Visit note: tethered underwater inspection robot

The customer sells survey equipment from a catalogue to harbour authorities, dam operators and small diving contractors. They want a tethered underwater inspection robot with a tilting camera and a tool skid, about 100 a year.

- Depth 300 m in sea water of 0 to 30 °C, IP68.
- Two people pass it over a gunwale: 32 kg at most, ready to dive.
- With the tether and its tackle off, it goes in a transit case of 720 × 550 × 660 mm inside.
- If power fails it must come up by itself, but be no more than 0.5 kg light.
- Their surface unit and tether stay. The unit gives 410 V DC; the robot is rated at 360 V and 3,000 W. The tether is 8.9 mm thick, 250 m long (300 m on request), with two AWG16 cores, an earth and two screened pairs. Crews haul on it with up to 981 N, from level to straight up.
- 1 m/s ahead in still water. Some buyers run down long tunnels and want pull ahead; others work across currents. One build must serve both, changed on deck.
- The camera looks at least 80° up and 80° down, with light for dark, cloudy water.
- It carries their positioning beacon (56 mm diameter, 87 high, on a 72 flange with three M4 screws at 32 radius) and, kept dry, their multiplexer (90 × 70 × 50 mm, 28 V, 6 W). Buyers add tools weighing up to 1.3 kg in water.
- Crews have hand tools only. A dead thruster or the main electronics should be exchanged on deck within an hour.

Works cost should stay under €14,000, for a list price near €40,000.

They have a general shop with sheet metal, welding, machining, routing, composites and printing. Castings, mouldings, extrusions, rubber, coatings and circuit boards come from regular suppliers.

**Design reasoning**

Four loads shape this vehicle: 30 bar outside, 981 N at the tether, 3 kW down a thin cable, and a weight that must match the water it displaces. I want the heavy housings low and the foam high, so that it rights itself without help from the thrusters.

**Pushing ahead and across**

Two thrusters astern and one across would be cheaper, but the single cross thruster gives little against a current. I use four level thrusters in a diamond and two vertical ones. Fixed at 45°, the diamond would suit the cross-current buyer only, so each level thruster turns on an 8 mm pin under the deck and is set by hand at 45, 35 or 20° from the keel. One M5 screw picks an index hole, and another runs in a slot that ends the swing. The thrust line passes through the pin, so thrust hardly tries to turn the mount.

All six thrusters use the same motor, 0.75 N m at 3,000 rpm, or 236 W. With half of that useful in a duct, momentum gives (4 × 1025 × 0.0074 × 118²)^⅓ = 75 N; I plan on 60. The propeller is 100 across with 80 pitch. A torque coefficient near 0.03 asks 0.03 × 1025 × 50² × 0.1⁵ = 0.77 N m, so it will settle just under 3,000 rpm. Direct drive saves a gearbox. Peak torque of 1.5 N m puts 15 MPa in the plain 8 mm shaft and about 22 where the drive pin crosses it. Two 608 bearings carry the shaft.

An air-filled motor would need a shaft seal good for 30 bar. I fill the motor with oil instead, and a spring, piston and rolling diaphragm keep it about 0.1 bar above the sea. The 55 ml of oil grows by 55 × 0.0007 × 60 = 2.3 ml over 60 K; the piston has 2.6 ml outward.

The vertical thrusters lean 18°, tops inward. Upright, the inner edge of the jet would run 57 mm from the centreline, onto a housing of 63 radius. Leaning costs 5% of the lift, and the side plate's lower rail, which part of the jet still meets, costs more.

**Keeping 3 kW dry and cool**

The multiplexer wants 28 V, which also suits small motors, so two 1,500 W converters feed one 28 V drive board each. With both rails at 40 A they give 2,240 W and take 2,360, so the converters alone shed 120 W. A plastic tube is cheap but holds the heat in. The tube is 6061 aluminium, and the converters' tray is pressed on its wetted wall by a wedge lock through four 25 × 95 gap pads. The pads cost 120 × 0.0012 / (3 × 0.0095) = 5 K. Titanium would need no anode, but the works cost rules it out; hard anodising and a zinc anode do the job.

The tube is 126 outside with a wall of 3: 3 × 63 / 3 = 63 MPa at 300 m. The multiplexer gets a shorter tube of the same section in the skid, so both share cap tooling, O-rings and saddle bores.

**A frame that does not cost buoyancy**

A welded aluminium frame is stiff, but foam must carry about 60% of its weight in water. HDPE floats. Two side plates, a deck and the saddles are routed from 12.7 mm sheet, with no mould to buy at 100 a year. The router asks for inside radii larger than its cutter's, and barrel nuts take the frame's edge screws, because threads in HDPE would pull out under such loads; only the light camera's two cheeks are tapped.

HDPE is poor at holding a tether. An aluminium yoke under the deck therefore passes the pull to both side plates. The shackle's bolt hooks behind an 8 mm pin across a 26 gap, so that it swings into line: 981 × 26 / 4 / 50.3 = 127 MPa in the pin. Straight up is the worst pull. I estimate 136 MPa in the yoke, 10 in the deck and 3 mm of lift at the stern, all to be tested.

The float is moulded rigid foam with drafted walls, hollowed from below, under bonded ASA skins. Ducts, guards and propellers are glass-filled nylon mouldings: at 600 ducts a year the tools pay, and every shape opens along the shaft without slides. Most other round parts are turned.

**Looking up and down**

A camera pod that turns in the sea needs a moving seal. I put the camera on a cradle inside a fixed acrylic tube across the bow, where static O-rings are enough. A servo turns it ±90° through equal gears. The 55 g camera, about 15 mm off the axis, needs 0.008 N m against 0.1 rated. Both gears have teeth thinned by 0.1, which leaves about 1° of play. Four lamps stand 162 mm to the sides, so that cloudy water between lens and target is lit less. They face ahead; a small LED board on the cradle follows the tilt.

**Leads, building and service**

The grip and shackle take the tether's pull, and a slack loop runs to the aft cap. The tether plug has a 22 mm keyed shell that enters no other socket. Moulded leads with wet-mate plugs serve everything else. Bulkhead connectors stand in plain holes, so each is aimed before its nut is tightened.

The saddles arch over the main housing, and two keepers hold it up. The deck goes on the saddles' struts with camera, lamps and level thrusters, then the side plates and vertical thrusters; the housing rises from below and the skid closes the bottom. For service, four skid bolts, the plugs and four keeper screws let the housing drop out sealed. A level thruster leaves with two screws and its plug. The vertical pair needs the float off first. That stays open until it is timed: if it takes over an hour, the float must be divided so that they come out past it.

**Check against the brief**

- Depth 300 m: to be tested, though the sums leave room. The tube sees 63 MPa, and buckles at about 80 bar against the 30 outside. A flat cap with 12 mm of floor sees 1.24 × 3 × (54.5/12)² = 77 MPa, about double at a port. The acrylic tube sees 18 MPa at its bore, and the lamp window 1.24 × 3 × (12.3/9)² = 7 MPa. Foam and seals are to be proof-tested, and IP68 with them. Cooling in water of 30 °C isn't shown: the drive boards' heat crosses the same pads as the converters', and must be added to the sum and the electronics' temperature measured.
- Mass 32 kg: met. My budget was 24.3 kg; with depth-rated foam, oil and wires the estimate is 27.4, 13% over it.
- Case: met, at 643 × 494 × 597 mm over yoke, trim floats and beacon.
- Comes up alone: to be tested. On paper 27.0 litres × 1.025 − 27.4 = 0.3 kg, a thin margin, so every unit is trimmed in a tank. In fresh water it is 0.4 kg heavy until three ballast bars come off.
- Supply: met for continuous running, at 2,360 W, with 364 V arriving over 250 m and 352 V over 300 m. Missed for two-second peaks: as drawn, they reach 3,180 W, 6% over the rating, and draw 9.8 × 410 = 4,000 W at the surface. The controller must therefore slow a board's other two thrusters while one bursts, and hold each rail to 50 A, so that peaks stay at 2 × 50 × 28 / 0.95 = 2,950 W, for a little less burst thrust. That limit isn't in the model yet and is to be tested, and their unit must be shown to stand the 8.8 × 410 = 3,600 W that this still draws over 300 m. The tether eats 11 to 14% of the voltage.
- Tether pull: to be tested, as above.
- 1 m/s: to be tested. Drag is about 0.5 × 1025 × 0.21 = 108 N. Four thrusters give 170 N at 45° and 226 N at 20°. A metre of tether square to the flow costs 5.5 N, so a long bight will slow it.
- Ahead or across: met, by three settings on deck, with a planned 170 N across at 45° and 226 N ahead at 20°.
- Camera ±80°: met upward, at 90°. Downward it turns as far, but a full picture is missed: with the level thrusters at 45°, the two fore ducts leave a gap of only about 20 mm just ahead of the lens's plumb line, and the plugs on the main housing's fore cap stand just behind it. The servo has no travel beyond ±90°. The camera tube must move forward until its view 80° down clears ducts and plugs; how far has to be laid out at all three thruster settings, with the tube and a guard against knocks less than 720 − 643 = 77 mm past the bow so that it still fits the case, and the trim reworked. The model below still lacks this, and must have it before release. Light in cloudy water is to be tested, above all straight up and down, where only the cradle's small lamp points.
- Beacon and multiplexer: met; each has its own mounting and lead. The beacon's foot is 72 across with three M4 threads at 32 radius, and the multiplexer's corners lie 55 mm from the axis of a bore of 60 radius.
- Tools of 1.3 kg: met in weight in the sea, but in fresh water only with thicker trim floats, which have still to be drawn. With the usual pair the limit there is 6 × 0.22 − 0.4 = 0.9 kg less the 0.3 kg of lift that brings it up, or 0.6 kg, so heavier tools need another 1.3 − 0.6 = 0.7 kg of lift. Dam operators are to get a second pair with the robot, of the same outline and on the same screws but 100 mm thick instead of 52, which adds 2 × 0.53 × (1 − 0.3) = 0.74 kg. At 590 mm over both, it comes off for the case. Each of the six steel ballast bars weighs about 0.22 kg in water, so all six come off. The tool should hang about 90 mm aft of the middle, where their centre was; on the skid's front tie it would tip the bow down by about 10°. With the thick floats on, whose added lift lies 150 mm forward, it belongs at the middle, as 0.74 × 150 nearly equals 1.3 × 90.
- Exchange within an hour: to be timed, the vertical thrusters above all. Hex keys, spanners, side cutters and new cable ties are enough for it.
- Works cost: not costed; parts, tooling and assembly must be priced against the €14,000 before release. Six like thrusters, routed sheet, aluminium housings and shared tube sections serve it.

Two weak spots remain. Thrusters, lamps, camera and tether yoke have no anodes and rely on unbroken anodising and jointing compound; they need zinc anodes of their own, or a long soak in sea water to show that they can do without. The motor driver chip's pin-out must be compared with its datasheet before boards are ordered.

design.py (build123d, millimetres) builds the pieces and their assembly, and ends with product, the parts list, where each made piece names the folder of its shop programs. Its other words: bodies: what moves as one, the first standing still; joins: how the copies of a body hold; joints: a tree, each at 0 in the pose drawn; after: joints that move first; holds_by: the pair that keeps a setting, or hand, or load; stops: copies that meet at the end of a range; couples: gears, screws, belts and cables; order: each copy with the way it comes from, and how far; show: about six seconds of the product at work; comes_out: pulls right out; slack: loose by nature, but captive; yearly: how many are made in a year; spec: the ratings, loads, sizes and flows of such a product; drives: what moves each axis; tools: tool points with their payload; balances: it walks, flies, swims or balances; harnesses: wires and cables with their ends, holds and runs, cut to length. Part 1 of 4:

FILE: design.py
"""Tethered inspection ROV with six thrusters, a tilting camera and a tool skid. X to starboard, Y forward, Z up."""
from math import acos, cos, degrees, radians, sin, tan

from build123d import *


X, Y, Z = Vector(1, 0, 0), Vector(0, 1, 0), Vector(0, 0, 1)
SIDES = (1, -1)  # starboard, port
PITCHES = {3: 0.5, 4: 0.7, 5: 0.8, 6: 1, 8: 1.25, 10: 1, 11.11: 1.27}
CLEAR = {3: 3.4, 4: 4.5, 5: 5.5, 6: 6.6, 8: 8.2, 11.11: 11.3}
UNF = 11.11  # 7/16-20 UNF connector port

# Frame
SHEET = 12.7
HALF_LENGTH = 312.5
HALF_WIDTH = 195
FOOT_Z = 135
TOP_Z = 525
INNER = HALF_WIDTH - SHEET
EDGE_ROUND, DECK_ROUND = 3, 1.5
DECK_Z = 372
DECK_TOP, DECK_MID = DECK_Z + SHEET, DECK_Z + SHEET / 2
DECK_STERN, DECK_BOW = -320, 312
SIDE_OUTLINE = [(286, FOOT_Z, 20), (HALF_LENGTH, 320, 200), (HALF_LENGTH, TOP_Z, 140)]  # half outlines: along, up, corner radius
LOWER_WINDOW = [(260, 220, 16), (277, 360, 20), (50, 360, 10), (42, 405, 20)]
UPPER_WINDOW = [(88, 402, 16), (274, 402, 10), (266, 447, 70), (212, 490, 80), (88, 490, 22)]
HAND_SLOT = [(44, 446, 15), (44, 492, 15)]
RAIL_Z, SLOT_Z, TOP_ROW_Z = 146, 180, 508
RAIL_SLOTS = [(-173, 118), (0, 172), (173, 118)]  # middle, length
TOP_ROW = range(-175, 176, 50)
DECK_SCREWS = (-243, -71, 110, 205)
BARREL_IN, BARREL_HOLE = 15, 10.1  # barrel nuts behind each edge joint
DECK_WINDOWS = [(0, -232, 90, 76), (0, -117, 90, 114), (0, 8, 70, 92), (0, 122, 104, 52),
                *[(s * 114, -145, 104, 50) for s in SIDES], *[(s * 143, 158, 48, 60) for s in SIDES], *[(s * 94, -93, 66, 30) for s in SIDES],
                *[(s * 82, 272, 52, 30) for s in SIDES]]
DECK_GRIPS = [(s * 98, -299, 80, 13) for s in SIDES]
# A lead is tied under or over the bridge between two holes: its place, and its heading from X
DECK_TIES = {"vertical port": (Vector(-20, 75, DECK_Z - 4), 270),
             **{f"{side} lamps {level}": (Vector(s * x, y, z), 90 - s * skew) for side, s in zip(("starboard", "port"), SIDES)
                for level, x, y, z, skew in (("upper", 146, 197, DECK_TOP + 3, 10), ("lower", 140, 117, DECK_Z - 3, 35))}}
DUCT_NOTCH_X, DUCT_NOTCH_R = 120, 70
CAMERA_NOTCH_W, CAMERA_NOTCH_Y = 80, 170
STRUT_D = 5
STRUT_LOW_X = 105
STRUT_HIGH_X = 150
STRUT_Z = 226
STRUT_KNEE = 44
STRUT_HEIGHT = 167
STRUT_ANGLE = 30
STRUT_BEND = 12
BALLAST = (90, 38.1, 9.525)
BALLAST_HOLE_AT, BALLAST_EDGE = (12, 32, 55), 11

# Skid
SKID_Y, SKID_TOP, SKID_SCREW_Z = -86, 160, 10
SKID_OUTLINE = [(164, 0, 22), (178, SKID_TOP, 10)]
SKID_END_WINDOW = [(144, 63, 8), (147, 114, 8), (108, 114, 8), (58, 63, 6)]
SKID_MID_WINDOW = [(33, 63, 10), (88, 114, 6)]
SKID_BOLTS, SKID_SADDLE_Y = (-224, 10), (-93, -218)
SKID_ROW = range(SKID_SADDLE_Y[0] - 100, SKID_SADDLE_Y[0] + 151, 50)  # accessory holes in the sole rail
SKID_TIE_Y = SKID_ROW[-1]
SKID_SHEET = 9.525
SKID_INNER = INNER - SKID_SHEET
BALLAST_PLACES = [(INNER, -282, 197, (0, 1)), (INNER, 121, RAIL_Z, (0, 2)), (SKID_INNER, -252, 37, (0, 1))]  # face, aft end, screw height, holes used

# Pressure housings
HOUSING_D = 126  # a wall of 3 bears 63 MPa at 30 bar, and buckles at about 80 bar
HOUSING_BORE = 120
COLLAR_D, COLLAR_LENGTH = 136, 12
SADDLE_Y, SADDLE_INSET = 100, 30
HOUSING_HALF = SADDLE_Y + SADDLE_INSET
BOTTLE_HALF = (SKID_SADDLE_Y[0] - SKID_SADDLE_Y[1]) / 2 + SADDLE_INSET
HOUSINGS = [(0, 232), (sum(SKID_SADDLE_Y) / 2, 82)]  # y, z: electronics housing, survey bottle
RIB_D, RIB_W, RIB_END = 131, 2.5, SADDLE_INSET - SHEET / 2 - 0.15  # a rib outside each saddle locates the tube
CLAMP_SCREW_X = 85
CLAMP_EAR = 19
CLAMP_GAP = 1
CLAMP_R = HOUSING_D / 2 + 11
# The saddles arch over the electronics housing and carry the struts; two keepers hold it up in them. For service the skid comes off (four bolts),
# the leads are unplugged and the keepers unscrewed from below: the housing drops out sealed, with frame and thrusters in place, and is opened on the bench.
KEEPER_DROP, KEEPER_SCREW_X, KEEPER_ROOM = 33, 77, 92
SADDLE_FOOT_X, SADDLE_FOOT_TOP = 152, 191
CAP_FLANGE, CAP_RIM, CAP_BOSS_D, CAP_RECESS_D = 10, 5, 112, 109
CAP_FLOOR = -2
CAP_SCREW_R = 64
PORT_R = 40
ANODE_R = 46
GLAND_W, GLAND_DEPTH = 4.4, 2.8  # for 3.53 cord
CAP_GLANDS = (-5, -12.5)
HOUSING_OUT = [(COLLAR_D - 1, 0), (COLLAR_D, 0.5), (COLLAR_D, COLLAR_LENGTH), (HOUSING_D, COLLAR_LENGTH), (HOUSING_D, RIB_END - RIB_W), (RIB_D, RIB_END - RIB_W),
               (RIB_D, RIB_END), (HOUSING_D, RIB_END)]  # from the tube's end
HOUSING_IN = [(HOUSING_BORE + 1.4, 0), (HOUSING_BORE, 2)]
CAP_OUT = [(118.5, -20), (HOUSING_BORE - 0.1, -18), (HOUSING_BORE - 0.1, 0), (COLLAR_D, 0), (COLLAR_D, CAP_RIM - 0.4), (COLLAR_D - 0.8, CAP_RIM),
           (CAP_BOSS_D, CAP_RIM), (CAP_BOSS_D - 2, CAP_FLANGE)]
CAP_IN = [(CAP_RECESS_D + 1, -20), (CAP_RECESS_D, -19.5), (CAP_RECESS_D, CAP_FLOOR), (0, CAP_FLOOR), (0, CAP_FLANGE)]
DOME_R, DOME_WALL, DOME_TOP, DOME_BOSS_D, DOME_BOSS_TOP = 89, 4, 24, 24, 32  # the blank cap is a dome with a boss for its anode
DOME_OUT = [*CAP_OUT[:-1], (DOME_BOSS_D, DOME_TOP, -DOME_R), (DOME_BOSS_D - 2, DOME_BOSS_TOP)]
DOME_IN = [*CAP_IN[:2], (CAP_RECESS_D, CAP_RIM - DOME_WALL, DOME_R - DOME_WALL), (DOME_BOSS_D, DOME_TOP - DOME_WALL), (0, DOME_TOP - DOME_WALL), (0, DOME_BOSS_TOP)]
PORT_ANGLES = range(30, 360, 60)
BOTTLE_PORTS = [(-34, 8), (34, 8), (0, 28), (0, -30)]
TRAY_R = 59
TRAY_FOOT, TRAY_TOP, TRAY_CHANNEL = -48.5, -42, 74  # underside, floor and width of the converters' channel
TRAY_AFT, TRAY_FORE = -108, 92
BOTTLE_TRAY_W, BOTTLE_TRAY_T, BOTTLE_TRAY_FORE = 78.6, 3.04, 8  # a flat shelf whose edges lie in the bore
PAD_ANGLES, PAD_LENGTH, PAD_T = (30, 54), 95, 1.2  # gap pads between tray and tube
BRACKET_X = 18
BRACKET_Y = -101.5
BRACKET_HOLE_Z = -30
BRACKET_T = 1.9
BRACKET_W = 12
BRACKET_R = 2
BRACKET_END = 6
CONVERTER = (35.5, 111, 9.4)
CONVERTER_X, CONVERTER_Y = 18.5, -38
CONVERTER_SCREW_Y = 36
TERMINAL_X, TERMINAL_Y, TERMINAL_Z = 8.5, 6, 10  # the converters' output inserts, about the housing's middle
POWER_POST = 10
BOARD_W, BOARD_T = 84, 1.6
DRIVE_LENGTH, INLET_LENGTH, CONTROLLER_LENGTH = 90, 72, 130
DRIVE_Y = DRIVE_LENGTH / 2 + 0.5
COLUMN_X, COLUMN_PITCH = 14, 57  # four pairs of spacer columns carry the boards
SPACER, SPACER_THREAD = 20, 8
BRIDGE_T, BRIDGE_HALF, BRIDGE_Y = 4.76, 48, (-31, 12)  # a plate under each drive board's power stage, which ends 9 short of the link socket's pins
BRIDGE_SCREW_X, BRIDGE_SCREW_Y = 42, (-24, 5)
BOARD_PAD = (80, 40, 2)
DRIVE_Z = TRAY_TOP + TERMINAL_Z + POWER_POST
LEDGE_Z = DRIVE_Z - BOARD_T - BRIDGE_T
RAIL, WEDGE_W, WEDGE_H, WEDGE_SCREW_Y = (38.1, 70, 4.76), 9.5, 12.25, 10  # a wedge lock on top of the stack presses the tray on the tube

# Thruster: z along the shaft from the middle of its clamp, y toward its mount; lathe outlines are (diameter, z)
PIVOT_X = 105
PIVOT_Y = 210
THRUSTER_Z = 291
VECTORS = (45, 35, 20)
CANT = 18
CANT_X = 108
CANT_Z = 417
CANT_SCREW_Y = 55
CANT_SCREW_Z = 439
MOTOR_D = 54
MOTOR_BORE = 48
SPIGOT_D = 47.94
MOUTH_D, MOUTH_DEPTH, PILOT_D, PILOT_LENGTH = 49, 6.4, 48.9, 6  # the O-rings pass the screw holes untouched
TUBE_REAR = -62
TUBE_FRONT = 20
BEARING_SEAT, END_FLOAT = 22.02, 0.3  # both 608 bearings are bonded in, and the shaft slides in the rear one
JOURNAL, SLIP_JOURNAL, SEAL_LAND = 8.007, 7.98, 7.97  # ground, the first to k6
ROTOR_SEAT = 10.06  # knurled
STATOR_Z = -38
STATOR_LENGTH = 36
ROTOR_Z = -35
ROTOR_LENGTH = 30
REAR_BEARING_Z = -55
FRONT_BEARING_Z = 6
SEAL_Z = 39
CONE_FACE = 26
CONE_TIP = 45
CARRIER_REAR = -82
TAIL = -102
SPIGOT_GLAND_D = 44.8
SPIGOT_GLAND_W = 2.7
SPIGOT_GLANDS = (-51.7, 9.7)
RADIAL_SCREW_Z = (-58, 16)
RADIAL_ANGLES = (30, 150, 270)
DUCT_SCREW_ANGLES = (90, 210, 330)
TAIL_SCREW_ANGLES = (0, 120, 240)
QUARTERS = (45, 135, 225, 315)
RADIAL_HEAD_R = 26.75
DUCT_SCREW_R = 20.5
TAIL_SCREW_R = 22.5
TAIL_SCREW_Z = -91
OIL_PORT_Z = -72
PORT_FACE_R = 25.5
FILL_FACE_R = 26.4
WIRE_WAY_R, WIRE_WAY_D = 15, 5.8
TUBE_OUT = [(MOTOR_D - 0.6, TUBE_REAR), (MOTOR_D, TUBE_REAR + 0.3), (MOTOR_D, TUBE_FRONT - 0.3), (MOTOR_D - 0.6, TUBE_FRONT)]
TUBE_MOUTH = [(MOUTH_D + 0.6, 0), (MOUTH_D, 0.3), (MOUTH_D, MOUTH_DEPTH), (MOTOR_BORE, MOUTH_DEPTH + 1.4)]
TUBE_IN = [*[(d, TUBE_REAR + z) for d, z in TUBE_MOUTH], (MOTOR_BORE, STATOR_Z - 4), (46, STATOR_Z - 3), (46, STATOR_Z), (MOTOR_BORE, STATOR_Z),
           *[(d, TUBE_FRONT - z) for d, z in reversed(TUBE_MOUTH)]]
PILOT = [(PILOT_D, 0), (PILOT_D, PILOT_LENGTH - 0.5), (SPIGOT_D, PILOT_LENGTH)]
CONE_OUT = [(47, FRONT_BEARING_Z), (SPIGOT_D, FRONT_BEARING_Z + 1), *[(d, TUBE_FRONT - z) for d, z in reversed(PILOT)], (MOTOR_D, TUBE_FRONT),
            (MOTOR_D, CONE_FACE), (33, CONE_FACE), (33, CONE_FACE + 4), (24, CONE_TIP)]
CONE_IN = [(22.8, FRONT_BEARING_Z), (BEARING_SEAT, FRONT_BEARING_Z + 0.4), (BEARING_SEAT, FRONT_BEARING_Z + 7), (18, FRONT_BEARING_Z + 7), (18, SEAL_Z - 3),
           (13, SEAL_Z - 3), (13, SEAL_Z), (18, SEAL_Z), (18, CONE_TIP - 0.5), (18.6, CONE_TIP)]
CARRIER_OUT = [(MOTOR_D - 0.6, CARRIER_REAR), (MOTOR_D, CARRIER_REAR + 0.3), (MOTOR_D, TUBE_REAR), *[(d, TUBE_REAR + z) for d, z in PILOT],
               (SPIGOT_D, REAR_BEARING_Z + 6), (47, REAR_BEARING_Z + 7)]
CARRIER_IN = [(39, CARRIER_REAR), (39, CARRIER_REAR + 1), (34, CARRIER_REAR + 1), (34, TUBE_REAR), (18, TUBE_REAR), (18, REAR_BEARING_Z),
              (BEARING_SEAT, REAR_BEARING_Z), (BEARING_SEAT, REAR_BEARING_Z + 6.6), (22.8, REAR_BEARING_Z + 7)]
# The piston gives 3.5 outward as the oil warms (2.6 ml), and 4.5 inward (3.3 ml) until the clip on its stem meets the cap; the stem shows the level.
PISTON_D, PISTON_BORE, DIAPHRAGM_T = 28, 33, 0.5
PISTON_Z, PISTON_BACK, SPRING_SEAT, ROLL_Z = -82.5, -89, -99, -85.25
STROKE_OUT, STROKE_IN = 3.5, 4.5
BUTTON_D, BUTTON_H = 4, 3.5  # the diaphragm's button is pressed into the piston's crown
CLIP_Z = TAIL - STROKE_IN
CLIP_GROOVE, STEM_END = (4, CLIP_Z - 0.4, 0.8), CLIP_Z - 2.5  # for DIN 6799 size 4
TAIL_OUT = [(16, TAIL), (MOTOR_D, CARRIER_REAR - 2, -20), (MOTOR_D, CARRIER_REAR)]
TAIL_IN = [(5.5, TAIL), (5.5, SPRING_SEAT), (14, SPRING_SEAT), (14, PISTON_BACK - STROKE_OUT), (PISTON_BORE, PISTON_BACK - STROKE_OUT),
           (PISTON_BORE, CARRIER_REAR - 0.5), (PISTON_BORE + 1, CARRIER_REAR)]
PISTON_OUT = [(4.2, STEM_END), (5, STEM_END + 0.4), (5, PISTON_BACK), (PISTON_D, PISTON_BACK), (PISTON_D, PISTON_Z - 0.5), (PISTON_D - 1, PISTON_Z)]
SPRING_D = 12
SPRING_WIRE = 0.8
SPRING_FREE = 18
SPRING_FITTED = PISTON_BACK - SPRING_SEAT
PROP_D = 100
PROP_PITCH = 80
BLADES = 3
BLADE_SPAN = 68
HUB_D = 24
HUB_BORE = 8.1
HUB_REAR = 46
HUB_FRONT = 64
DRIVE_PIN_Z = 48.5
BLADE_Z = (HUB_REAR + HUB_FRONT) / 2
SHAFT_END = 74
SHAFT_OUT = [(7.2, REAR_BEARING_Z), (SLIP_JOURNAL, REAR_BEARING_Z + 0.6), (SLIP_JOURNAL, REAR_BEARING_Z + 7 + END_FLOAT), (12, REAR_BEARING_Z + 7 + END_FLOAT),
             (12, ROTOR_Z), (ROTOR_SEAT, ROTOR_Z), (ROTOR_SEAT, FRONT_BEARING_Z - 1), (9.6, FRONT_BEARING_Z),
             (JOURNAL, FRONT_BEARING_Z), (JOURNAL, FRONT_BEARING_Z + 8), (SEAL_LAND, FRONT_BEARING_Z + 9), (SEAL_LAND, HUB_FRONT - 4), (6, HUB_FRONT - 2),
             (6, SHAFT_END - 0.7), (4.6, SHAFT_END)]
DUCT_REAR = 16
DUCT_SKIRT = 42
DUCT_MOUTH = 72
DUCT_R = 63
THROAT_R = 51.3
DUCT_STRUT = 12
GUARD_SCREW_R = 58.5
DUCT_OUTSIDE = [(53.6, DUCT_REAR), (54.2, 62, 8), (57.6, 69, 1), (60, 69, 1), (60.6, DUCT_SKIRT)]  # radius, z
DUCT_INSIDE = [(DUCT_R, DUCT_SKIRT), (62.4, DUCT_MOUTH, 1.5), (55.6, DUCT_MOUTH, 3), (51.7, 63, 14), (THROAT_R, CONE_FACE), (51.7, DUCT_REAR)]
GUARD_T = 3
GUARD_RING_R = 35
GUARD_DOME_R = 14
SPOKES = 8
SPOKE_W = 2
MOUNT_T = 18
MOUNT_R = 33
MOUNT_SLIT = 7
MOUNT_EAR = 12
PINCH_Y = -38
MOUNT_HEIGHT, MOUNT_NECK = DECK_Z - THRUSTER_Z, 14
# A level thruster turns on a pin, and two M5 screws clamp its foot to the deck from below, with 1 kN each: one in a slot whose ends stop the swing,
# the other in one of three index holes.
VECTOR_T, MOUNT_FOOT, FOOT_HALF = 30, 12, 52
INDEX_R, INDEX_HOLE, SLOT_R = 45, 5.2, 40
VECTOR_TRAVEL, MID_VECTOR = VECTORS[0] - VECTORS[-1], (VECTORS[0] + VECTORS[-1]) / 2
PIVOT_D, PIVOT_LENGTH = 8, 24
INSERT_D, INSERT_H, INSERT_FLANGE, INSERT_FLANGE_T = 8, 12, 18, 1.5

# Camera: along X, in a clear tube between the float's lobes
CAMERA_Y = 198
CAMERA_Z = 441
PORT_D = 110
PORT_BORE = 90
PORT_HALF = 65
CAMERA_FLANGE = 8
CAMERA_PORT_R = 24
CAMERA_FLOOR = PORT_HALF + CAP_FLOOR
TILT_FLOAT = 1.2  # end float of the cradle: depth dishes the caps, and depth and cold shorten the clear tube
CAMERA_GLANDS = (-4.5, -12)
PORT_OUT = [(PORT_D - 1, -PORT_HALF), (PORT_D, 0.5 - PORT_HALF)]
PORT_IN = [(PORT_BORE + 1.2, -PORT_HALF), (PORT_BORE, 1.6 - PORT_HALF)]
CAMERA_CAP_OUT = [(88.5, -18), (PORT_BORE - 0.14, -16), (PORT_BORE - 0.14, 0), (PORT_D, 0), (PORT_D, CAMERA_FLANGE - 5), (PORT_D - 26, CAMERA_FLANGE)]
CAMERA_CAP_IN = [(79, -18), (78, -17.5), (78, CAP_FLOOR), (16.6, CAP_FLOOR), (16.02, CAP_FLOOR + 0.3), (16.02, CAP_FLOOR + 5), (13, CAP_FLOOR + 5),
                 (13, CAP_FLOOR + 6), (0, CAP_FLOOR + 6), (0, CAMERA_FLANGE)]
CHEEK_SCREWS, CHEEK_FOOT_Y, CHEEK_X = [(-22, -28), (22, -28)], 44, PORT_HALF + CAMERA_FLANGE + SHEET / 2
MODULE = 1
TEETH = 20
BACKLASH = 0.1
GEAR_W = 5
GEAR_HUB = 7
GEAR_HUB_D = 16
GEAR_BORE = 10
SPLINE_D, SPLINE_ROOT, SPLINE_TEETH, SPLINE_PLAY = 5, 4.5, 25, 0.02  # the 25T micro servo spline
GEAR_X = -34.5
SERVO_Y = -MODULE * TEETH
SERVO_BLOCK_T = 20
SERVO_TABS = (-9, 20)
SERVO_BLOCK_SCREWS = [(-10.4, -9), (-10.4, 20)]
CRADLE_X = (-22, 46)
CRADLE_H = 38
CRADLE_T = 12
BARREL_D = 28
CRADLE_LED_X = 28
CAMERA_BOARD_D = 74
CAMERA_BOARD_SLOT = 16
CAMERA_BOARD_LIFT = 3
CAMERA_BOARD_SCREWS = [(-17, 25), (17, 25), (0, -30)]

# Lamps
LAMP_X = 162
LAMP_Y = 262
LAMP_D = 32
LAMP_LIFT = 20
LAMP_CLAMP_Y = 278
LAMP_BOLT = 25
LAMP_EAR = 22
LAMP_BACK = 8
SPLICE_X, SPLICE_Y, SPLICE_T, SPLICE_HALF, SPLICE_FORK, SPLICE_BOOT = 88, 106, 10, 11, 7.5, 10  # the moulded Y of a pair of lamps, under the deck
LAMP_BORE = 17
LED_SEAT = 31
WINDOW_SEAT = 36
LAMP_FRONT = 47
WINDOW_D, WINDOW_T = 34.8, 9
LAND_D, LAMP_GLAND = 31, 1.15  # the O-ring lies in a rebate round that land
LED_BOARD_D = 24
BEZEL_D, BEZEL_REAR, BEZEL_THREAD = 39, 27, 36
LAMP_OUT = [(LAMP_D - 4, 0), (LAMP_D, 2), (LAMP_D, BEZEL_REAR - 2), (BEZEL_THREAD, BEZEL_REAR), (BEZEL_THREAD, WINDOW_SEAT - LAMP_GLAND - 0.7),
            (BEZEL_THREAD - 1.4, WINDOW_SEAT - LAMP_GLAND), (LAND_D, WINDOW_SEAT - LAMP_GLAND), (LAND_D, WINDOW_SEAT)]
LAMP_IN = [(10, 0), (10, LAMP_BACK), (LAMP_BORE, LAMP_BACK), (LAMP_BORE, LED_SEAT), (LED_BOARD_D + 0.2, LED_SEAT), (LED_BOARD_D + 0.2, WINDOW_SEAT - 0.2),
           (LED_BOARD_D + 0.6, WINDOW_SEAT)]
WINDOW_OUT = [(WINDOW_D - 0.6, 0), (WINDOW_D, 0.3), (WINDOW_D, WINDOW_T - 0.3), (WINDOW_D - 0.6, WINDOW_T)]
BEZEL_RELIEF = (BEZEL_THREAD + 0.4, WINDOW_SEAT - 1, 2)  # diameter, middle, width
BEZEL_OUT = [(BEZEL_D - 0.6, BEZEL_REAR), (BEZEL_D, BEZEL_REAR + 0.3), (BEZEL_D, LAMP_FRONT - 1), (BEZEL_D - 2, LAMP_FRONT)]
BEZEL_IN = [(BEZEL_THREAD, BEZEL_REAR), (BEZEL_THREAD, WINDOW_SEAT), (WINDOW_D + 0.2, WINDOW_SEAT), (WINDOW_D + 0.2, WINDOW_SEAT + WINDOW_T),
            (LAND_D, WINDOW_SEAT + WINDOW_T), (LAND_D, LAMP_FRONT)]
REFLECTOR_H = WINDOW_SEAT - LED_SEAT - BOARD_T - 0.3
REFLECTOR_OUT, REFLECTOR_IN = [(24, 0), (24, REFLECTOR_H)], [(21.4, 0), (22.2, REFLECTOR_H)]

# Float: two arcs and a gentle slope between them
CROWN_R = 138.5
SKIN_T = 1.5
SLOPE = 2.5
DRAFT = 1.2
STERN_ARC = Vector(-172, 397)
BOW_ARC = Vector(160, STERN_ARC.Y - (160 - STERN_ARC.X) * tan(radians(SLOPE)))
FLOAT_PLAN = [(92, -312, 150), (181, -290, 10), (181, -190, 10), (178, -112, 20), (134, -78, 20), (130, 302, 6)]
SPINE = [(66, -262), (66, -222, 90), (128, -118, 90), (128, -20)]  # edge of the raised back
SHELF_Z, SHELF_Y = 505, -252
STERN_CUT = [(-284, DECK_TOP), (-306, 436)]
BAND_ANGLES, BAND_HALF, BAND_CORNER = (19, 54), 176, (88, 38)  # stern band of the skin: degrees up the arc, half width, corner cut
FORE_SKIN_Y, FORE_SKIN_HALF, LOBE_END_ANGLE, LOBE_ROUND = 48, 124, 6, 4
SEAM_Y, SEAM_W, SEAM_DEPTH = -187, 3, 2  # down each flank
CORNER_PLATE = [(72, -244, 3), (175, -244, 3), (173, -119, 12), (134, -119, 3), (72, -222, 10)]
WELL_X = 106
LINER_D = 124
LINER_FLANGE_D = 131
LINER_SEAT = 519
LINER_H = 20
LINER_END = 131  # it ends with the float's side, and leaves 50 for fingers behind the hand slot
RECESS_HALF = 57
RECESS_Y = (-115, 30)
RECESS_Z = 440
CABLE_WELL_Y = -86
LOBE_GAP, LOBE_Y = 88, 168
BAY_X, BAY_HALF, CEILING = 42, 112, 470
# Middle, width, length and top of the aft hollow, its dome and air vent, the camera bay, the room for its fittings and the tunnel under the spine
HOLLOWS = [(-199, 334, 146, CEILING), (-192, 112, 126, 520), (-120, 30, 50, 520), (199, 222, 202, CEILING),
           (CAMERA_Y - 6, 200, 60, CAMERA_Z + CAMERA_PORT_R + 14), (15, 54, 210, RECESS_Z - 16)]
BEACON_Y = 75
BEACON_D = 56
BEACON_FOOT_D = 72
BEACON_FOOT_H = 22
BEACON_H = 85
BEACON_SCREW_R = 32
BEACON_LEAD = (0, -58, 24)
BEACON_EYE_ANGLE, BEACON_EYE_Z = -52, 33
LEAD_CHANNEL_W, LEAD_CHANNEL_Z = 26, 520  # under the beacon's lead
POSTS = [(148, -200), (-148, -200), (100, 130), (-100, 130), (0, BEACON_Y)]
POST_D, POST_TOP, FINGER_HOLE = 14, 488, 34
FOOT_OUT = [(BEACON_FOOT_D - 2, 0), (BEACON_FOOT_D, 1), (BEACON_FOOT_D, BEACON_FOOT_H)]
FOOT_IN = [(6.6, 0), (6.6, 10), (54, 10), (54, BEACON_FOOT_H)]
TRIM_T, TRIM_OUTLINE, TRIM_SCREWS = 52, [(90, 436, 6), (211, 436, 8), (211, TOP_Z - 1, 10), (81, TOP_Z - 1, 6)], (125, 175)
TRIM_HOLE = (12.2, 22)  # for bonded inserts

# Tether
TETHER_D = 8.9
TETHER_SHELL = 22  # no other socket has this shell, so that the tether fits only its own
# The shackle's bolt hooks behind a cross pin, so that it pitches and yaws into line with the tether. A yoke under the deck takes the pull to both side plates:
# 981 N straight up gives 136 MPa in the yoke and 10 MPa in the deck, and lifts the stern by 3.
ANCHOR_D, ANCHOR_GAP, ANCHOR_HALF, ANCHOR_EAR, ANCHOR_NOTCH = 8, 26, 25, 10, 26
YOKE_Y, YOKE_ROOT, YOKE_TIP, YOKE_EAR_X = -292, 28, 11, 146  # aft edge, width in the middle and at the ends
YOKE_PIN_Y, YOKE_Z = -295, DECK_Z - SHEET / 2
YOKE_HEEL = (56, -264)  # a bolt well forward keeps a rising pull from rolling the yoke
YOKE_SCREWS = [(s * x, y) for x, y in ((32, YOKE_PIN_Y), (YOKE_EAR_X + 10, YOKE_PIN_Y), YOKE_HEEL) for s in SIDES]
SHACKLE_LENGTH, SHACKLE_JAW, SHACKLE_EYE, SHACKLE_RISE = 64, 16, 8, 22
GRIP_AT, GRIP_RISE, GRIP_LENGTH = Vector(14, -392, 421), 33, 70


def at(origin, z=Z, x=None):
    return Plane(origin, x_dir=x, z_dir=z).location


def polar(r, angle, z=0):
    return Vector(r * cos(radians(angle)), r * sin(radians(angle)), z)


def spot(frame, *p):
    return (frame * Pos(*p)).position


def way(frame, v=Z):
    return spot(frame, v) - frame.position


def flipped(points):
    return [(-p[0], *p[1:]) for p in reversed(points)]


def both(half):
    return half + flipped(half)


def ends(half):
    """A lathe outline that is alike at both ends."""
    return half + [(d, -z) for d, z in reversed(half)]


def outline(corners, plane=Plane.XY):
    """A face through corners (x, y) or (x, y, radius)."""
    legs = []
    for before, here, after in zip(corners[-1:] + corners, corners, corners[1:] + corners[:1]):
        p = Vector(*here[:2])
        if len(here) == 2:
            legs.append((p,))
            continue
        u, v = (Vector(*before[:2]) - p).normalized(), (Vector(*after[:2]) - p).normalized()
        half = acos(u.dot(v)) / 2
        legs.append((p + u * (here[2] / tan(half)), p + (u + v).normalized() * (here[2] / sin(half) - here[2]), p + v * (here[2] / tan(half))))
    with BuildSketch(plane) as sketch:
        with BuildLine():
            for leg, following in zip(legs, legs[1:] + legs[:1]):
                if len(leg) == 3:
                    ThreePointArc(*leg)
                Line(leg[-1], following[0])
        make_face()
    return sketch.sketch


def turned(outside, inside=None):
    """Half section from outlines of (diameter, z); a third number is the radius of the arc that leads to the point."""
    points = outside + (inside[::-1] if inside else [(0, z) for d, z, *_ in (outside[-1], outside[0]) if d])
    with BuildSketch(Plane.XZ) as sketch:
        with BuildLine():
            for a, b in zip(points, points[1:] + points[:1]):
                if len(b) == 3:
                    RadiusArc((a[0] / 2, a[1]), (b[0] / 2, b[1]), b[2])
                else:
                    Line((a[0] / 2, a[1]), (b[0] / 2, b[1]))
        make_face()
    return sketch.sketch


def band(bore, outside, z0, z1):
    return turned([(outside, z0), (outside, z1)], [(bore, z0), (bore, z1)])


def groove(root, middle, width, beyond=200):
    revolve(band(*sorted((root, beyond)), middle - width / 2, middle + width / 2), Axis.Z, mode=Mode.SUBTRACT)


def hole(start, along, d, depth, **more):
    """A drilled hole; depth is that of its full diameter."""
    return {"at": list(Vector(start)), "along": list(Vector(along)), "d": d, "depth": depth, **more}


def tapped(start, along, size, length):
    return hole(start, along, round(size - PITCHES[size] + 0.02, 1), length + 2 * PITCHES[size], tap=size, tap_depth=length, pitch=PITCHES[size])


def drill(holes):
    for h in holes:
        d, point = h.get("ream", h["d"]), 0 if h.get("angle") == 180 else 0.3 * h["d"]
        mouth = [(d, 0)]
        if "tap" in h:
            mouth = [(h["tap"], 0), (h["tap"], h["tap_depth"]), (d, h["tap_depth"])]
        if "countersink" in h:
            mouth = [(h["countersink"], 0), (d, (h["countersink"] - d) / 2)]
        section = turned(mouth + [(d, h["depth"]), (0, h["depth"] + point)])
        revolve(at(Vector(h["at"]), Vector(h["along"])) * section, Axis(Vector(h["at"]), Vector(h["along"])), mode=Mode.SUBTRACT)


def pierce(d, places):
    with Locations(*[tuple(p)[:2] for p in places]):
        Hole(d / 2)


def disc(d, z=0, x=0, y=0):
    with BuildSketch(Plane((x, y, z))) as sketch:
        Circle(d / 2)
    return sketch.sketch


def hexagon(flats, z=0):
    with BuildSketch(Plane.XY.offset(z)) as sketch:
        RegularPolygon(flats / 2, 6, major_radius=False)
    return sketch.sketch


def pane(x, y, w, h, r, z=0):
    return outline([(x + i * w / 2, y + j * h / 2, *([r] if r else [])) for i, j in ((-1, -1), (1, -1), (1, 1), (-1, 1))], Plane.XY.offset(z))


# ---- Frame

def make_side_plate():
    with BuildPart() as plate:
        extrude(outline(both(SIDE_OUTLINE)), SHEET)
        for window in (both(LOWER_WINDOW), UPPER_WINDOW, flipped(UPPER_WINDOW), both(HAND_SLOT)):
            extrude(outline(window), SHEET, mode=Mode.SUBTRACT)
        fillet(plate.edges().group_by(Axis.Z)[0] + plate.edges().group_by(Axis.Z)[-1], EDGE_ROUND)
        with BuildSketch():
            for middle, length in RAIL_SLOTS:
                with Locations((middle, SLOT_Z)):
                    SlotOverall(length, 7)
        extrude(amount=SHEET, mode=Mode.SUBTRACT)
        pierce(CLEAR[6], [*[(y, TOP_ROW_Z) for y in TOP_ROW], *[(y, DECK_MID) for y in DECK_SCREWS], *[(y, RAIL_Z) for y in SKID_BOLTS],
                          *[(s * SADDLE_Y, z) for s in SIDES for z in (RAIL_Z, SLOT_Z)], *[(s * CANT_SCREW_Y, CANT_SCREW_Z) for s in SIDES],
                          *[(y + BALLAST_HOLE_AT[k], z) for _, y, z, used in BALLAST_PLACES[:2] for k in used]])
        pierce(CLEAR[8], [(YOKE_PIN_Y, YOKE_Z)])
    return plate.part


CORNERS = [(1, 1), (-1, 1), (1, -1), (-1, -1)]
INSERT_AT = [(sx * (PIVOT_X - p.X), sy * (PIVOT_Y - p.Y)) for p in (polar(INDEX_R, MID_VECTOR), polar(-SLOT_R, MID_VECTOR)) for sx, sy in CORNERS]
INSERT_SEATS = [hole((*p, SHEET), -Z, INSERT_FLANGE + 0.4, INSERT_FLANGE_T, angle=180) for p in INSERT_AT]
DECK_HOLES = [hole((s * INNER, y, SHEET / 2), X * -s, CLEAR[6], 27) for s in SIDES for y in DECK_SCREWS]


def make_deck():
    half = [(INNER, DECK_STERN + 12, 6), (INNER, DECK_BOW - 12, 6), (INNER - 30, DECK_BOW, 20), (CAMERA_NOTCH_W / 2, DECK_BOW, 6),
            (CAMERA_NOTCH_W / 2, CAMERA_NOTCH_Y, 16)]
    notch = [(ANCHOR_GAP / 2, DECK_STERN + ANCHOR_NOTCH, 6), (ANCHOR_GAP / 2 + ANCHOR_NOTCH, DECK_STERN, 6)]
    with BuildPart() as deck:
        extrude(outline(both(notch + [(120, DECK_STERN, 150)] + half)), SHEET)
        pierce(2 * DUCT_NOTCH_R, [(s * DUCT_NOTCH_X, 0) for s in SIDES])
        for window in DECK_WINDOWS:
            extrude(pane(*window, 14), SHEET, mode=Mode.SUBTRACT)
        for grip in DECK_GRIPS:
            extrude(pane(*grip, 6), SHEET, mode=Mode.SUBTRACT)
        fillet(deck.edges().group_by(Axis.Z)[0] + deck.edges().group_by(Axis.Z)[-1], DECK_ROUND)
        pierce(CLEAR[8], [(sx * PIVOT_X, sy * PIVOT_Y) for sx, sy in CORNERS])
        pierce(CLEAR[4], [(s * (SPLICE_X + SPLICE_HALF / 2), SPLICE_Y) for s in SIDES])
        pierce(INSERT_D - 0.1, INSERT_AT)
        pierce(CLEAR[5], [*[(sx * STRUT_HIGH_X, sy * SADDLE_Y) for sx, sy in CORNERS], *[(sx * CHEEK_X, CAMERA_Y + sy * CHEEK_FOOT_Y) for sx, sy in CORNERS],
                          *[(s * (LAMP_X - LAMP_BOLT), LAMP_CLAMP_Y) for s in SIDES]])
        pierce(CLEAR[6], [place + polar(6, heading + 90 * s) for place, heading in DECK_TIES.values() for s in SIDES])
        pierce(CLEAR[6], POSTS + YOKE_SCREWS)
        pierce(BARREL_HOLE, [(s * (INNER - BARREL_IN), y) for s in SIDES for y in DECK_SCREWS])
        drill(DECK_HOLES + INSERT_SEATS)
    return deck.part


def saddle_holes(half_width, heights, clamp_x, clamp_z, along):
    return [*[hole((s * half_width, z, SHEET / 2), X * -s, CLEAR[6], 27) for s in SIDES for z in heights],
            *[hole((s * clamp_x, clamp_z, SHEET / 2), along, CLEAR[6], 30) for s in SIDES]]


KEEPER_SEAT, STRUT_SEAT, BOTTLE_SEAT = HOUSINGS[0][1] - KEEPER_DROP + CLAMP_GAP, HOUSINGS[0][1] + CLAMP_EAR, HOUSINGS[1][1] - CLAMP_GAP
SADDLE_HOLES = saddle_holes(INNER, (RAIL_Z, SLOT_Z), KEEPER_SCREW_X, KEEPER_SEAT, Y)
SKID_SADDLE_HOLES = saddle_holes(SKID_INNER, (SKID_SCREW_Z,), CLAMP_SCREW_X, BOTTLE_SEAT, -Y)
STRUT_HOLES = [hole((s * STRUT_LOW_X, STRUT_SEAT, SHEET / 2), -Y, CLEAR[5], 22) for s in SIDES]


def edge_joints(holes):
    pierce(BARREL_HOLE, [Vector(h["at"]) + Vector(h["along"]) * BARREL_IN for h in holes])
    drill(holes)


def make_saddle():
    axis_z = HOUSINGS[0][1]
    with BuildPart() as saddle:
        with BuildSketch() as face:
            with Locations((0, axis_z)):
                Circle(CLAMP_R)
            split(bisect_by=Plane((0, axis_z, 0), z_dir=Y))
            add(outline(both([(HOUSING_D / 2 - 1, axis_z + 2), (HOUSING_D / 2, axis_z), (HOUSING_D / 2 + 1, KEEPER_SEAT, 2), (KEEPER_ROOM, KEEPER_SEAT, 5.5),
                              (KEEPER_ROOM, KEEPER_SEAT - 14, 8), (SADDLE_FOOT_X, FOOT_Z, 8), (INNER, FOOT_Z), (INNER, SADDLE_FOOT_TOP),
                              (SADDLE_FOOT_X - 12, SADDLE_FOOT_TOP, 16), (STRUT_LOW_X + 20, STRUT_SEAT, 8)])))
            with Locations((0, axis_z)):
                Circle(HOUSING_D / 2, mode=Mode.SUBTRACT)
            fillet([v for v in face.vertices() if abs(v.Y - STRUT_SEAT) < 0.01 and HOUSING_D / 2 < abs(v.X) < CLAMP_R], 8)
        extrude(amount=SHEET)
        for s in SIDES:  # for the strut's lock nut and its spanner
            extrude(pane(s * STRUT_LOW_X, axis_z + CLAMP_GAP - 10, 26, 20, 5.5), SHEET, mode=Mode.SUBTRACT)
        edge_joints(SADDLE_HOLES)
        drill(STRUT_HOLES)
    return saddle.part


def make_skid_saddle():
    with BuildPart() as saddle:
        extrude(outline(both([(SKID_INNER, 0), (SKID_INNER, 22), (96, 22, 24), (96, BOTTLE_SEAT, 3)])), SHEET)
        pierce(HOUSING_D, [(0, HOUSINGS[1][1])])
        edge_joints(SKID_SADDLE_HOLES)
    return saddle.part


def clamp_holes(face, screw_x):
    return [hole((s * screw_x, face + CLAMP_EAR - CLAMP_GAP, SHEET / 2), -Y, CLEAR[6], 22) for s in SIDES]


CLAMP_HOLES, KEEPER_HOLES = clamp_holes(CLAMP_GAP, CLAMP_SCREW_X), clamp_holes(KEEPER_DROP, KEEPER_SCREW_X)


def tube_clamp(joint, holes):
    """A strap with two ears, whose joint face lies that far from the tube's axis."""
    screw_x, ear, _ = holes[0]["at"]
    with BuildPart() as clamp:
        with BuildSketch() as face:
            Circle(CLAMP_R)
            RectangleRounded(2 * screw_x + 18, 2 * ear, 3)
            fillet([v for v in face.vertices() if abs(v.X) < screw_x], 4)
            Circle(HOUSING_D / 2, mode=Mode.SUBTRACT)
            split(bisect_by=Plane((0, joint, 0), z_dir=Y))
        extrude(amount=SHEET)
        drill(holes)
    return clamp.part


def make_housing_clamp():
    return tube_clamp(CLAMP_GAP, CLAMP_HOLES)


def make_housing_keeper():
    return tube_clamp(KEEPER_DROP, KEEPER_HOLES)


def make_strut():
    shift = STRUT_HIGH_X - STRUT_LOW_X
    with BuildPart() as strut:
        with BuildLine(Plane.XZ) as path:
            FilletPolyline((0, 0), (0, STRUT_KNEE), (shift, STRUT_KNEE + shift / tan(radians(STRUT_ANGLE))), (shift, STRUT_HEIGHT), radius=STRUT_BEND)
        sweep(disc(STRUT_D), path.line)
    return strut.part


def make_skid_plate():
    _, ballast_y, ballast_z, used = BALLAST_PLACES[2]
    with BuildPart() as plate:
        middle = Plane((SKID_Y, 0, 0))
        extrude(outline(both(SKID_OUTLINE), middle), SKID_SHEET)
        for window in (SKID_END_WINDOW, flipped(SKID_END_WINDOW), both(SKID_MID_WINDOW)):
            extrude(outline(window, middle), SKID_SHEET, mode=Mode.SUBTRACT)
        extrude(pane(-SADDLE_Y, SKID_TOP, SHEET + 1, 2 * (SKID_TOP - FOOT_Z + 4), 4), SKID_SHEET, mode=Mode.SUBTRACT)  # notch for the aft saddle
        fillet(plate.edges().group_by(Axis.Z)[0] + plate.edges().group_by(Axis.Z)[-1], EDGE_ROUND)
        pierce(CLEAR[6], [*[(y, RAIL_Z) for y in SKID_BOLTS], *[(y, SKID_SCREW_Z) for y in (SKID_SADDLE_Y[1], *SKID_ROW)],
                          *[(ballast_y + BALLAST_HOLE_AT[k], ballast_z) for k in used]])
    return plate.part


TIE_HOLES = [tapped(Z * (s * SKID_INNER), Z * -s, 6, 22) for s in SIDES]


def make_skid_tie():
    with BuildPart() as tie:
        Cylinder(SHEET / 2, 2 * SKID_INNER)
        drill(TIE_HOLES)
    return tie.part


BALLAST_HOLES = [tapped((x, 0, BALLAST[2]), -Z, 6, 12) for x in BALLAST_HOLE_AT]


def make_ballast_bar():
    with BuildPart() as bar:
        with Locations((0, -BALLAST_EDGE)):
            Box(*BALLAST, align=Align.MIN)
        drill(BALLAST_HOLES)
    return bar.part


YOKE_HOLES = [hole((ANCHOR_HALF, DECK_STERN, SHEET / 2), -X, 7.8, 2 * ANCHOR_HALF + 2, ream=ANCHOR_D - 0.03),
              *[hole((s * INNER, YOKE_PIN_Y, SHEET / 2), X * -s, 7.8, PIVOT_LENGTH / 2 + 3, ream=PIVOT_D - 0.03) for s in SIDES],
              *[tapped((*p, SHEET), -Z, 6, SHEET + 2) for p in YOKE_SCREWS]]


def yoke_outline():
    tip, ear, (heel_x, heel_y) = DECK_STERN - ANCHOR_EAR, YOKE_PIN_Y - 9, YOKE_HEEL
    return outline(both([(ANCHOR_GAP / 2, DECK_STERN + ANCHOR_NOTCH, 6), (ANCHOR_GAP / 2, tip, 3), (ANCHOR_HALF, tip, 3), (ANCHOR_HALF, ear - 6, 6),
                         (heel_x, YOKE_Y, 20), (YOKE_EAR_X - 10, YOKE_Y, 8), (YOKE_EAR_X + 2, ear, 6), (INNER, ear), (INNER, YOKE_Y + 6),
                         (YOKE_EAR_X, YOKE_Y + YOKE_TIP), (heel_x, heel_y + 10, 16), (ANCHOR_HALF, YOKE_Y + YOKE_ROOT, 30)]))


def make_anchor_yoke():
    with BuildPart() as yoke:
        extrude(yoke_outline(), SHEET)
        drill(YOKE_HOLES)
    return yoke.part


# ---- Float

def crown(r):
    """Side view of the float's back at radius r, down to the deck."""
    top = 90 - SLOPE
    with BuildSketch(Plane.YZ) as side:
        with BuildLine():
            stern = CenterArc(STERN_ARC, r, top, 177 - top)
            bow = CenterArc(BOW_ARC, r, 3, top - 3)
            Line(stern @ 0, bow @ 1)
            Polyline(stern @ 1, ((stern @ 1).X - 1, DECK_TOP), ((bow @ 0).X + 0.2, DECK_TOP), bow @ 0)
        make_face()
    return side.sketch

def float_underside():
    """The rooms under the float: hollows, camera pocket, thruster bays, post holes and the cut under the stern."""
    with BuildPart() as rooms:
        for y, width, length, top in HOLLOWS:
            extrude(pane(0, y, width, length, 12, DECK_TOP), top - DECK_TOP, taper=DRAFT)
        extrude(crown(CROWN_R - 15), 200, both=True, mode=Mode.INTERSECT)
        with BuildPart(mode=Mode.ADD):
            with Locations((0, CAMERA_Y, CAMERA_Z)):
                Cylinder(PORT_D / 2 + 2, 200, rotation=(0, 90, 0))
            extrude(pane(0, CAMERA_Y, 2 * (PORT_HALF + CAMERA_FLANGE + 4), 140, 0, CAMERA_Z + 6), 60, taper=DRAFT, mode=Mode.INTERSECT)
        for s in SIDES:
            extrude(pane(s * (BAY_X + 80), 0, 160, 2 * BAY_HALF, 14, DECK_TOP), CEILING + 4 - DECK_TOP, taper=DRAFT)
        for x, y in POSTS:
            extrude(disc(POST_D + 4, DECK_TOP, x, y), POST_TOP - DECK_TOP, taper=1)
        extrude(outline(STERN_CUT + [(-325, STERN_CUT[1][1]), (-330, DECK_TOP)], Plane.YZ), 230, both=True)
    return rooms.part


def lobe_edges(block):
    """Where the back meets the flanks and the camera's slot."""
    back = {e for f in block.faces() if f.geom_type in (GeomType.PLANE, GeomType.CYLINDER) and abs(f.normal_at().X) < 1e-6 and f.normal_at().Z > 0.2 for e in f.edges()}
    return [e for e in back if e.center().Y > 0]


def make_float():
    with BuildPart() as block:
        extrude(outline(both(FLOAT_PLAN), Plane.XY.offset(DECK_TOP)), 160, taper=DRAFT)
        extrude(crown(CROWN_R), 200, both=True, mode=Mode.INTERSECT)
        extrude(pane(0, LOBE_Y + 80, LOBE_GAP - 4, 160, 12, DECK_TOP), 160, taper=-DRAFT, mode=Mode.SUBTRACT)
        fillet(lobe_edges(block.part), LOBE_ROUND)
        shelf = [(SPINE[0][0] + 2, SHELF_Y - 12, 4), *[(x + 2, *rest) for x, *rest in SPINE[1:]], (200, SPINE[-1][1]), (200, SHELF_Y - 12)]
        for corners in (shelf, flipped(shelf)):
            extrude(outline([(x, max(y, SHELF_Y), *r) for x, y, *r in corners], Plane.XY.offset(SHELF_Z)), 40, taper=-DRAFT, mode=Mode.SUBTRACT)
        extrude(pane(0, sum(RECESS_Y) / 2, 2 * RECESS_HALF - 4, RECESS_Y[1] - RECESS_Y[0] - 4, 28, RECESS_Z), 105, taper=-DRAFT, mode=Mode.SUBTRACT)
        extrude(pane(0, CABLE_WELL_Y, 56, 40, 16, DECK_TOP), 70, taper=-DRAFT, mode=Mode.SUBTRACT)
        for s in SIDES:
            flank = FLOAT_PLAN[2][0]
            seam = [(s * (flank + 2 * SEAM_DEPTH), SEAM_Y - 1.5 * SEAM_W), (s * (flank + 2 * SEAM_DEPTH), SEAM_Y + 1.5 * SEAM_W), (s * (flank - SEAM_DEPTH), SEAM_Y)]
            extrude(outline(seam, Plane.XY.offset(DECK_TOP)), 125, dir=(-s * tan(radians(DRAFT)), 0, 1), mode=Mode.SUBTRACT)
            extrude(disc(LINER_D + 0.2, LINER_SEAT, s * WELL_X), CEILING - LINER_SEAT, taper=DRAFT, mode=Mode.SUBTRACT)
            extrude(disc(LINER_FLANGE_D + 0.6, LINER_SEAT, s * WELL_X), 25, taper=-DRAFT, mode=Mode.SUBTRACT)
        for (x, y), d in zip(POSTS, [FINGER_HOLE - 2] * 4 + [BEACON_FOOT_D + 1]):
            extrude(disc(d, POST_TOP, x, y), 50, taper=-DRAFT, mode=Mode.SUBTRACT)
        extrude(pane(0, BEACON_Y - BEACON_FOOT_D / 2, LEAD_CHANNEL_W, 30, 0, LEAD_CHANNEL_Z), 20, taper=-DRAFT, mode=Mode.SUBTRACT)
        add(float_underside(), mode=Mode.SUBTRACT)
    return block.part


def skin_strip(centre, start, end, run=0):
    """Side view of a skin: an arc about centre, and a straight run along the slope from its top."""
    along = polar(run, -SLOPE)
    with BuildSketch(Plane.YZ) as side:
        with BuildLine():
            under, over = (CenterArc(centre, r, start, end - start) for r in (CROWN_R, CROWN_R + SKIN_T))
            Line(under @ 0, over @ 0)
            Polyline(under @ 1, *([under @ 1 + along, over @ 1 + along] if run else []), over @ 1)
        make_face()
    return side.sketch


def make_aft_skin():
    low, high = (180 - a for a in BAND_ANGLES)
    corner_x, corner_angle = BAND_CORNER
    middle = (low + 180 - corner_angle) / 2
    across = CROWN_R * sin(radians(low - middle))
    with BuildPart() as skin:
        extrude(skin_strip(STERN_ARC, high, 90 - SLOPE, 130), BAND_HALF, both=True)
        extrude(outline(both(SPINE)), 600, mode=Mode.INTERSECT)
        extrude(pane(0, RECESS_Y[0] + 80, 2 * RECESS_HALF + 2, 162, 31), 600, mode=Mode.SUBTRACT)
        for s in SIDES:
            extrude(disc(LINER_FLANGE_D + 3, 0, s * WELL_X), 600, mode=Mode.SUBTRACT)
        extrude(skin_strip(STERN_ARC, low, high), BAND_HALF, both=True)
        square_on = Plane((0, STERN_ARC.X, STERN_ARC.Y), x_dir=X, z_dir=(0, cos(radians(middle)), sin(radians(middle))))
        corner = [(20, -across - 0.4), (corner_x + 20, -across - 0.4, 140), (BAND_HALF + 1, across), (BAND_HALF + 1, -40), (20, -40)]
        for corners in (corner, flipped(corner)):
            extrude(outline(corners, square_on), 160, mode=Mode.SUBTRACT)
    return skin.part


def make_fore_skin():
    with BuildPart() as skin:
        extrude(skin_strip(BOW_ARC, LOBE_END_ANGLE, 90 - SLOPE, FORE_SKIN_Y - BOW_ARC.X - 6), FORE_SKIN_HALF, both=True)
        extrude(pane(0, LOBE_Y + 76 - LOBE_ROUND, LOBE_GAP + 4 + 2 * LOBE_ROUND, 160, 16 + LOBE_ROUND), 600, mode=Mode.SUBTRACT)
        extrude(pane(0, BEACON_Y - 40, BEACON_FOOT_D + 5, BEACON_FOOT_D + 85, 38), 600, mode=Mode.SUBTRACT)
        for d, x, y in [*[(LINER_FLANGE_D + 3, s * WELL_X, 0) for s in SIDES], *[(FINGER_HOLE + 1, *p) for p in POSTS[2:4]]]:
            extrude(disc(d, 0, x, y), 600, mode=Mode.SUBTRACT)
    return skin.part


def make_corner_plate():
    with BuildPart() as plate:
        extrude(outline(CORNER_PLATE), SKIN_T)
        pierce(FINGER_HOLE, POSTS[:1])
    return plate.part


def make_intake_liner():
    foot = LINER_D - 2 * LINER_H * tan(radians(DRAFT))
    with BuildPart() as liner:
        revolve(turned([(foot, -LINER_H), (LINER_D, 0), (LINER_FLANGE_D, 0), (LINER_FLANGE_D, 3)], [(118, -LINER_H), (118, -4), (123, 3)]), Axis.Z)
        split(bisect_by=Plane.YZ.offset(LINER_END - WELL_X), keep=Keep.BOTTOM)
    return liner.part


POST_HOLES = [tapped((0, 0, 0), Z, 6, 18), tapped((0, 0, POST_TOP - DECK_TOP), -Z, 6, 17)]


def make_float_post():
    with BuildPart() as post:
        extrude(disc(POST_D), POST_TOP - DECK_TOP)
        drill(POST_HOLES)
    return post.part


FOOT_HOLES = [tapped(polar(BEACON_SCREW_R, a, BEACON_FOOT_H), -Z, 4, 12) for a in DUCT_SCREW_ANGLES]


def make_beacon_foot():
    with BuildPart() as foot:
        revolve(turned(FOOT_OUT, FOOT_IN), Axis.Z)
        drill(FOOT_HOLES)
    return foot.part


def trim_float(side):
    with BuildPart() as block:
        extrude(outline(TRIM_OUTLINE if side < 0 else flipped(TRIM_OUTLINE)), TRIM_T)
        drill([hole((-side * y, TOP_ROW_Z, TRIM_T), -Z, *TRIM_HOLE, angle=180) for y in TRIM_SCREWS])
    return block.part


def make_starboard_trim_float():
    return trim_float(1)


def make_port_trim_float():
    return trim_float(-1)


# ---- Thruster

TUBE_HOLES = [hole(polar(MOTOR_D / 2, a, z), -polar(1, a), 3.2, 5, countersink=7.2) for z in RADIAL_SCREW_Z for a in RADIAL_ANGLES]
CONE_HOLES = [*[tapped(polar(MOUTH_D / 2, a, RADIAL_SCREW_Z[1]), -polar(1, a), 3, 7) for a in RADIAL_ANGLES],
              *[tapped(polar(DUCT_SCREW_R, a, CONE_FACE), -Z, 3, 8) for a in DUCT_SCREW_ANGLES]]
CARRIER_HOLES = [*[tapped(polar(MOUTH_D / 2, a, RADIAL_SCREW_Z[0]), -polar(1, a), 3, 7) for a in RADIAL_ANGLES],
                 *[tapped(polar(TAIL_SCREW_R, a, CARRIER_REAR), Z, 3, 7) for a in TAIL_SCREW_ANGLES],
                 hole((0, WIRE_WAY_R, REAR_BEARING_Z + 7), -Z, WIRE_WAY_D, 16),
                 tapped((0, -PORT_FACE_R, OIL_PORT_Z), Y, 10, 12), tapped((0, FILL_FACE_R, OIL_PORT_Z), -Y, 4, 12)]
CARRIER_SPOT_FACES = [hole((0, s * MOTOR_D / 2, OIL_PORT_Z), Y * -s, d, MOTOR_D / 2 - r, angle=180) for s, d, r in ((-1, 16, PORT_FACE_R), (1, 10, FILL_FACE_R))]
TAIL_HOLES = [hole(polar(TAIL_SCREW_R, a, TAIL_SCREW_Z), Z, CLEAR[3], 10) for a in TAIL_SCREW_ANGLES]
TAIL_COUNTERBORES = [hole(polar(TAIL_SCREW_R, a, TAIL), Z, 6.35, TAIL_SCREW_Z - TAIL, angle=180) for a in TAIL_SCREW_ANGLES]
SHAFT_HOLES = [hole((4, 0, DRIVE_PIN_Z), -X, 2.8, 11, ream=2.98)]


def make_motor_tube():
    with BuildPart() as tube:
        revolve(turned(TUBE_OUT, TUBE_IN), Axis.Z)
        drill(TUBE_HOLES)
    return tube.part


def make_output_cone():
    with BuildPart() as cone:
        revolve(turned(CONE_OUT, CONE_IN), Axis.Z)
        groove(SPIGOT_GLAND_D, SPIGOT_GLANDS[1], SPIGOT_GLAND_W)
        drill(CONE_HOLES)
    return cone.part


def make_rear_carrier():
    with BuildPart() as carrier:
        revolve(turned(CARRIER_OUT, CARRIER_IN), Axis.Z)
        groove(SPIGOT_GLAND_D, SPIGOT_GLANDS[0], SPIGOT_GLAND_W)
        drill(CARRIER_SPOT_FACES + CARRIER_HOLES)
    return carrier.part


def make_compensator_cap():
    with BuildPart() as cap:
        revolve(turned(TAIL_OUT, TAIL_IN), Axis.Z)
        drill(TAIL_COUNTERBORES + TAIL_HOLES)
    return cap.part


def make_compensator_piston():
    with BuildPart() as piston:
        revolve(turned(PISTON_OUT), Axis.Z)
        groove(*CLIP_GROOVE)
        drill([hole(Z * PISTON_Z, -Z, BUTTON_D, BUTTON_H)])
    return piston.part


def make_compensator_spring():
    return ring(SPRING_D - 2 * SPRING_WIRE, SPRING_D, SPRING_FITTED)


def make_propeller_shaft():
    with BuildPart() as shaft:
        revolve(turned(SHAFT_OUT), Axis.Z)
        drill(SHAFT_HOLES)
    return shaft.part


def blade_plane(hand, angle):
    """The plane through the shaft at that angle, with its origin on the blade's helicoid."""
    return Plane((0, 0, BLADE_Z + hand * PROP_PITCH * angle / 360), x_dir=polar(1, angle), z_dir=polar(1, angle - 90))


def behind_blades(hand, inner, outer):
    """What lies behind the mould's parting, which climbs with each blade and falls back in the gap to the next."""
    reach, pitch, floor = BLADE_SPAN / 2 + 4, 360 / BLADES, HUB_REAR - 20
    low, high = (blade_plane(hand, a).origin.Z for a in (-reach, reach))
    ramps = []
    for a0, a1, z0, z1 in ((-reach, reach, low, high), (reach, pitch - reach, high, low)):
        rows = [(a0 + (a1 - a0) * k / 8, z0 + (z1 - z0) * k / 8) for k in range(9)]
        ramps.append(Solid.make_loft([(Rot(Z=a) * outline([(inner, floor), (outer, floor), (outer, z), (inner, z)], Plane.XZ)).wire() for a, z in rows]))
    return [Rot(Z=pitch / 2 + k * pitch) * ramp for k in range(BLADES) for ramp in ramps]


def propeller(hand):
    tip = PROP_D / 2
    with BuildPart() as relief:  # the hub is drafted both ways from the parting
        add(behind_blades(hand, 11, 15))
        revolve(turned([(HUB_D - 1, HUB_REAR - 1), (HUB_D - 0.3, HUB_FRONT + 1)]), Axis.Z, mode=Mode.SUBTRACT)
    with BuildPart() as blade:
        sections = []
        for k in range(-4, 5):
            fullness = 1 - (k / 4) ** 2
            root, edge = 0.8 + 1.6 * fullness, 0.5 + 0.3 * fullness
            sections.append(outline([(10.5, -root), (tip + 2, -edge), (tip + 2, edge), (10.5, root)], blade_plane(hand, k * (BLADE_SPAN + 4) / 8)))
        loft(sections)
        with BuildSketch() as plan:
            Circle(tip)
            Polygon((0, 0), polar(2 * tip, -BLADE_SPAN / 2), polar(2 * tip, BLADE_SPAN / 2), align=None, mode=Mode.INTERSECT)
            fillet([v for v in plan.vertices() if abs(v.Y) > 1], 8)
        extrude(amount=DUCT_MOUTH, mode=Mode.INTERSECT)
    with BuildPart() as screw:
        revolve(turned([(HUB_D + 0.6, HUB_REAR), (HUB_D, HUB_FRONT)], [(HUB_BORE, HUB_REAR), (HUB_BORE, HUB_FRONT)]), Axis.Z)
        add(relief.part, mode=Mode.SUBTRACT)
        with PolarLocations(0, BLADES, 60):
            add(blade.part)
        revolve(turned([(19.4, HUB_REAR), (19, HUB_FRONT - 3)], [(14, HUB_REAR), (14.4, HUB_FRONT - 3)]), Axis.Z, mode=Mode.SUBTRACT)
        extrude(pane(0, 0, 17, 3.15, 0, HUB_REAR), DRIVE_PIN_Z + 1.5 - HUB_REAR, taper=0.7, mode=Mode.SUBTRACT)  # slot for the drive pin
    return screw.part


def make_right_propeller():
    return propeller(1)


def make_left_propeller():
    return propeller(-1)
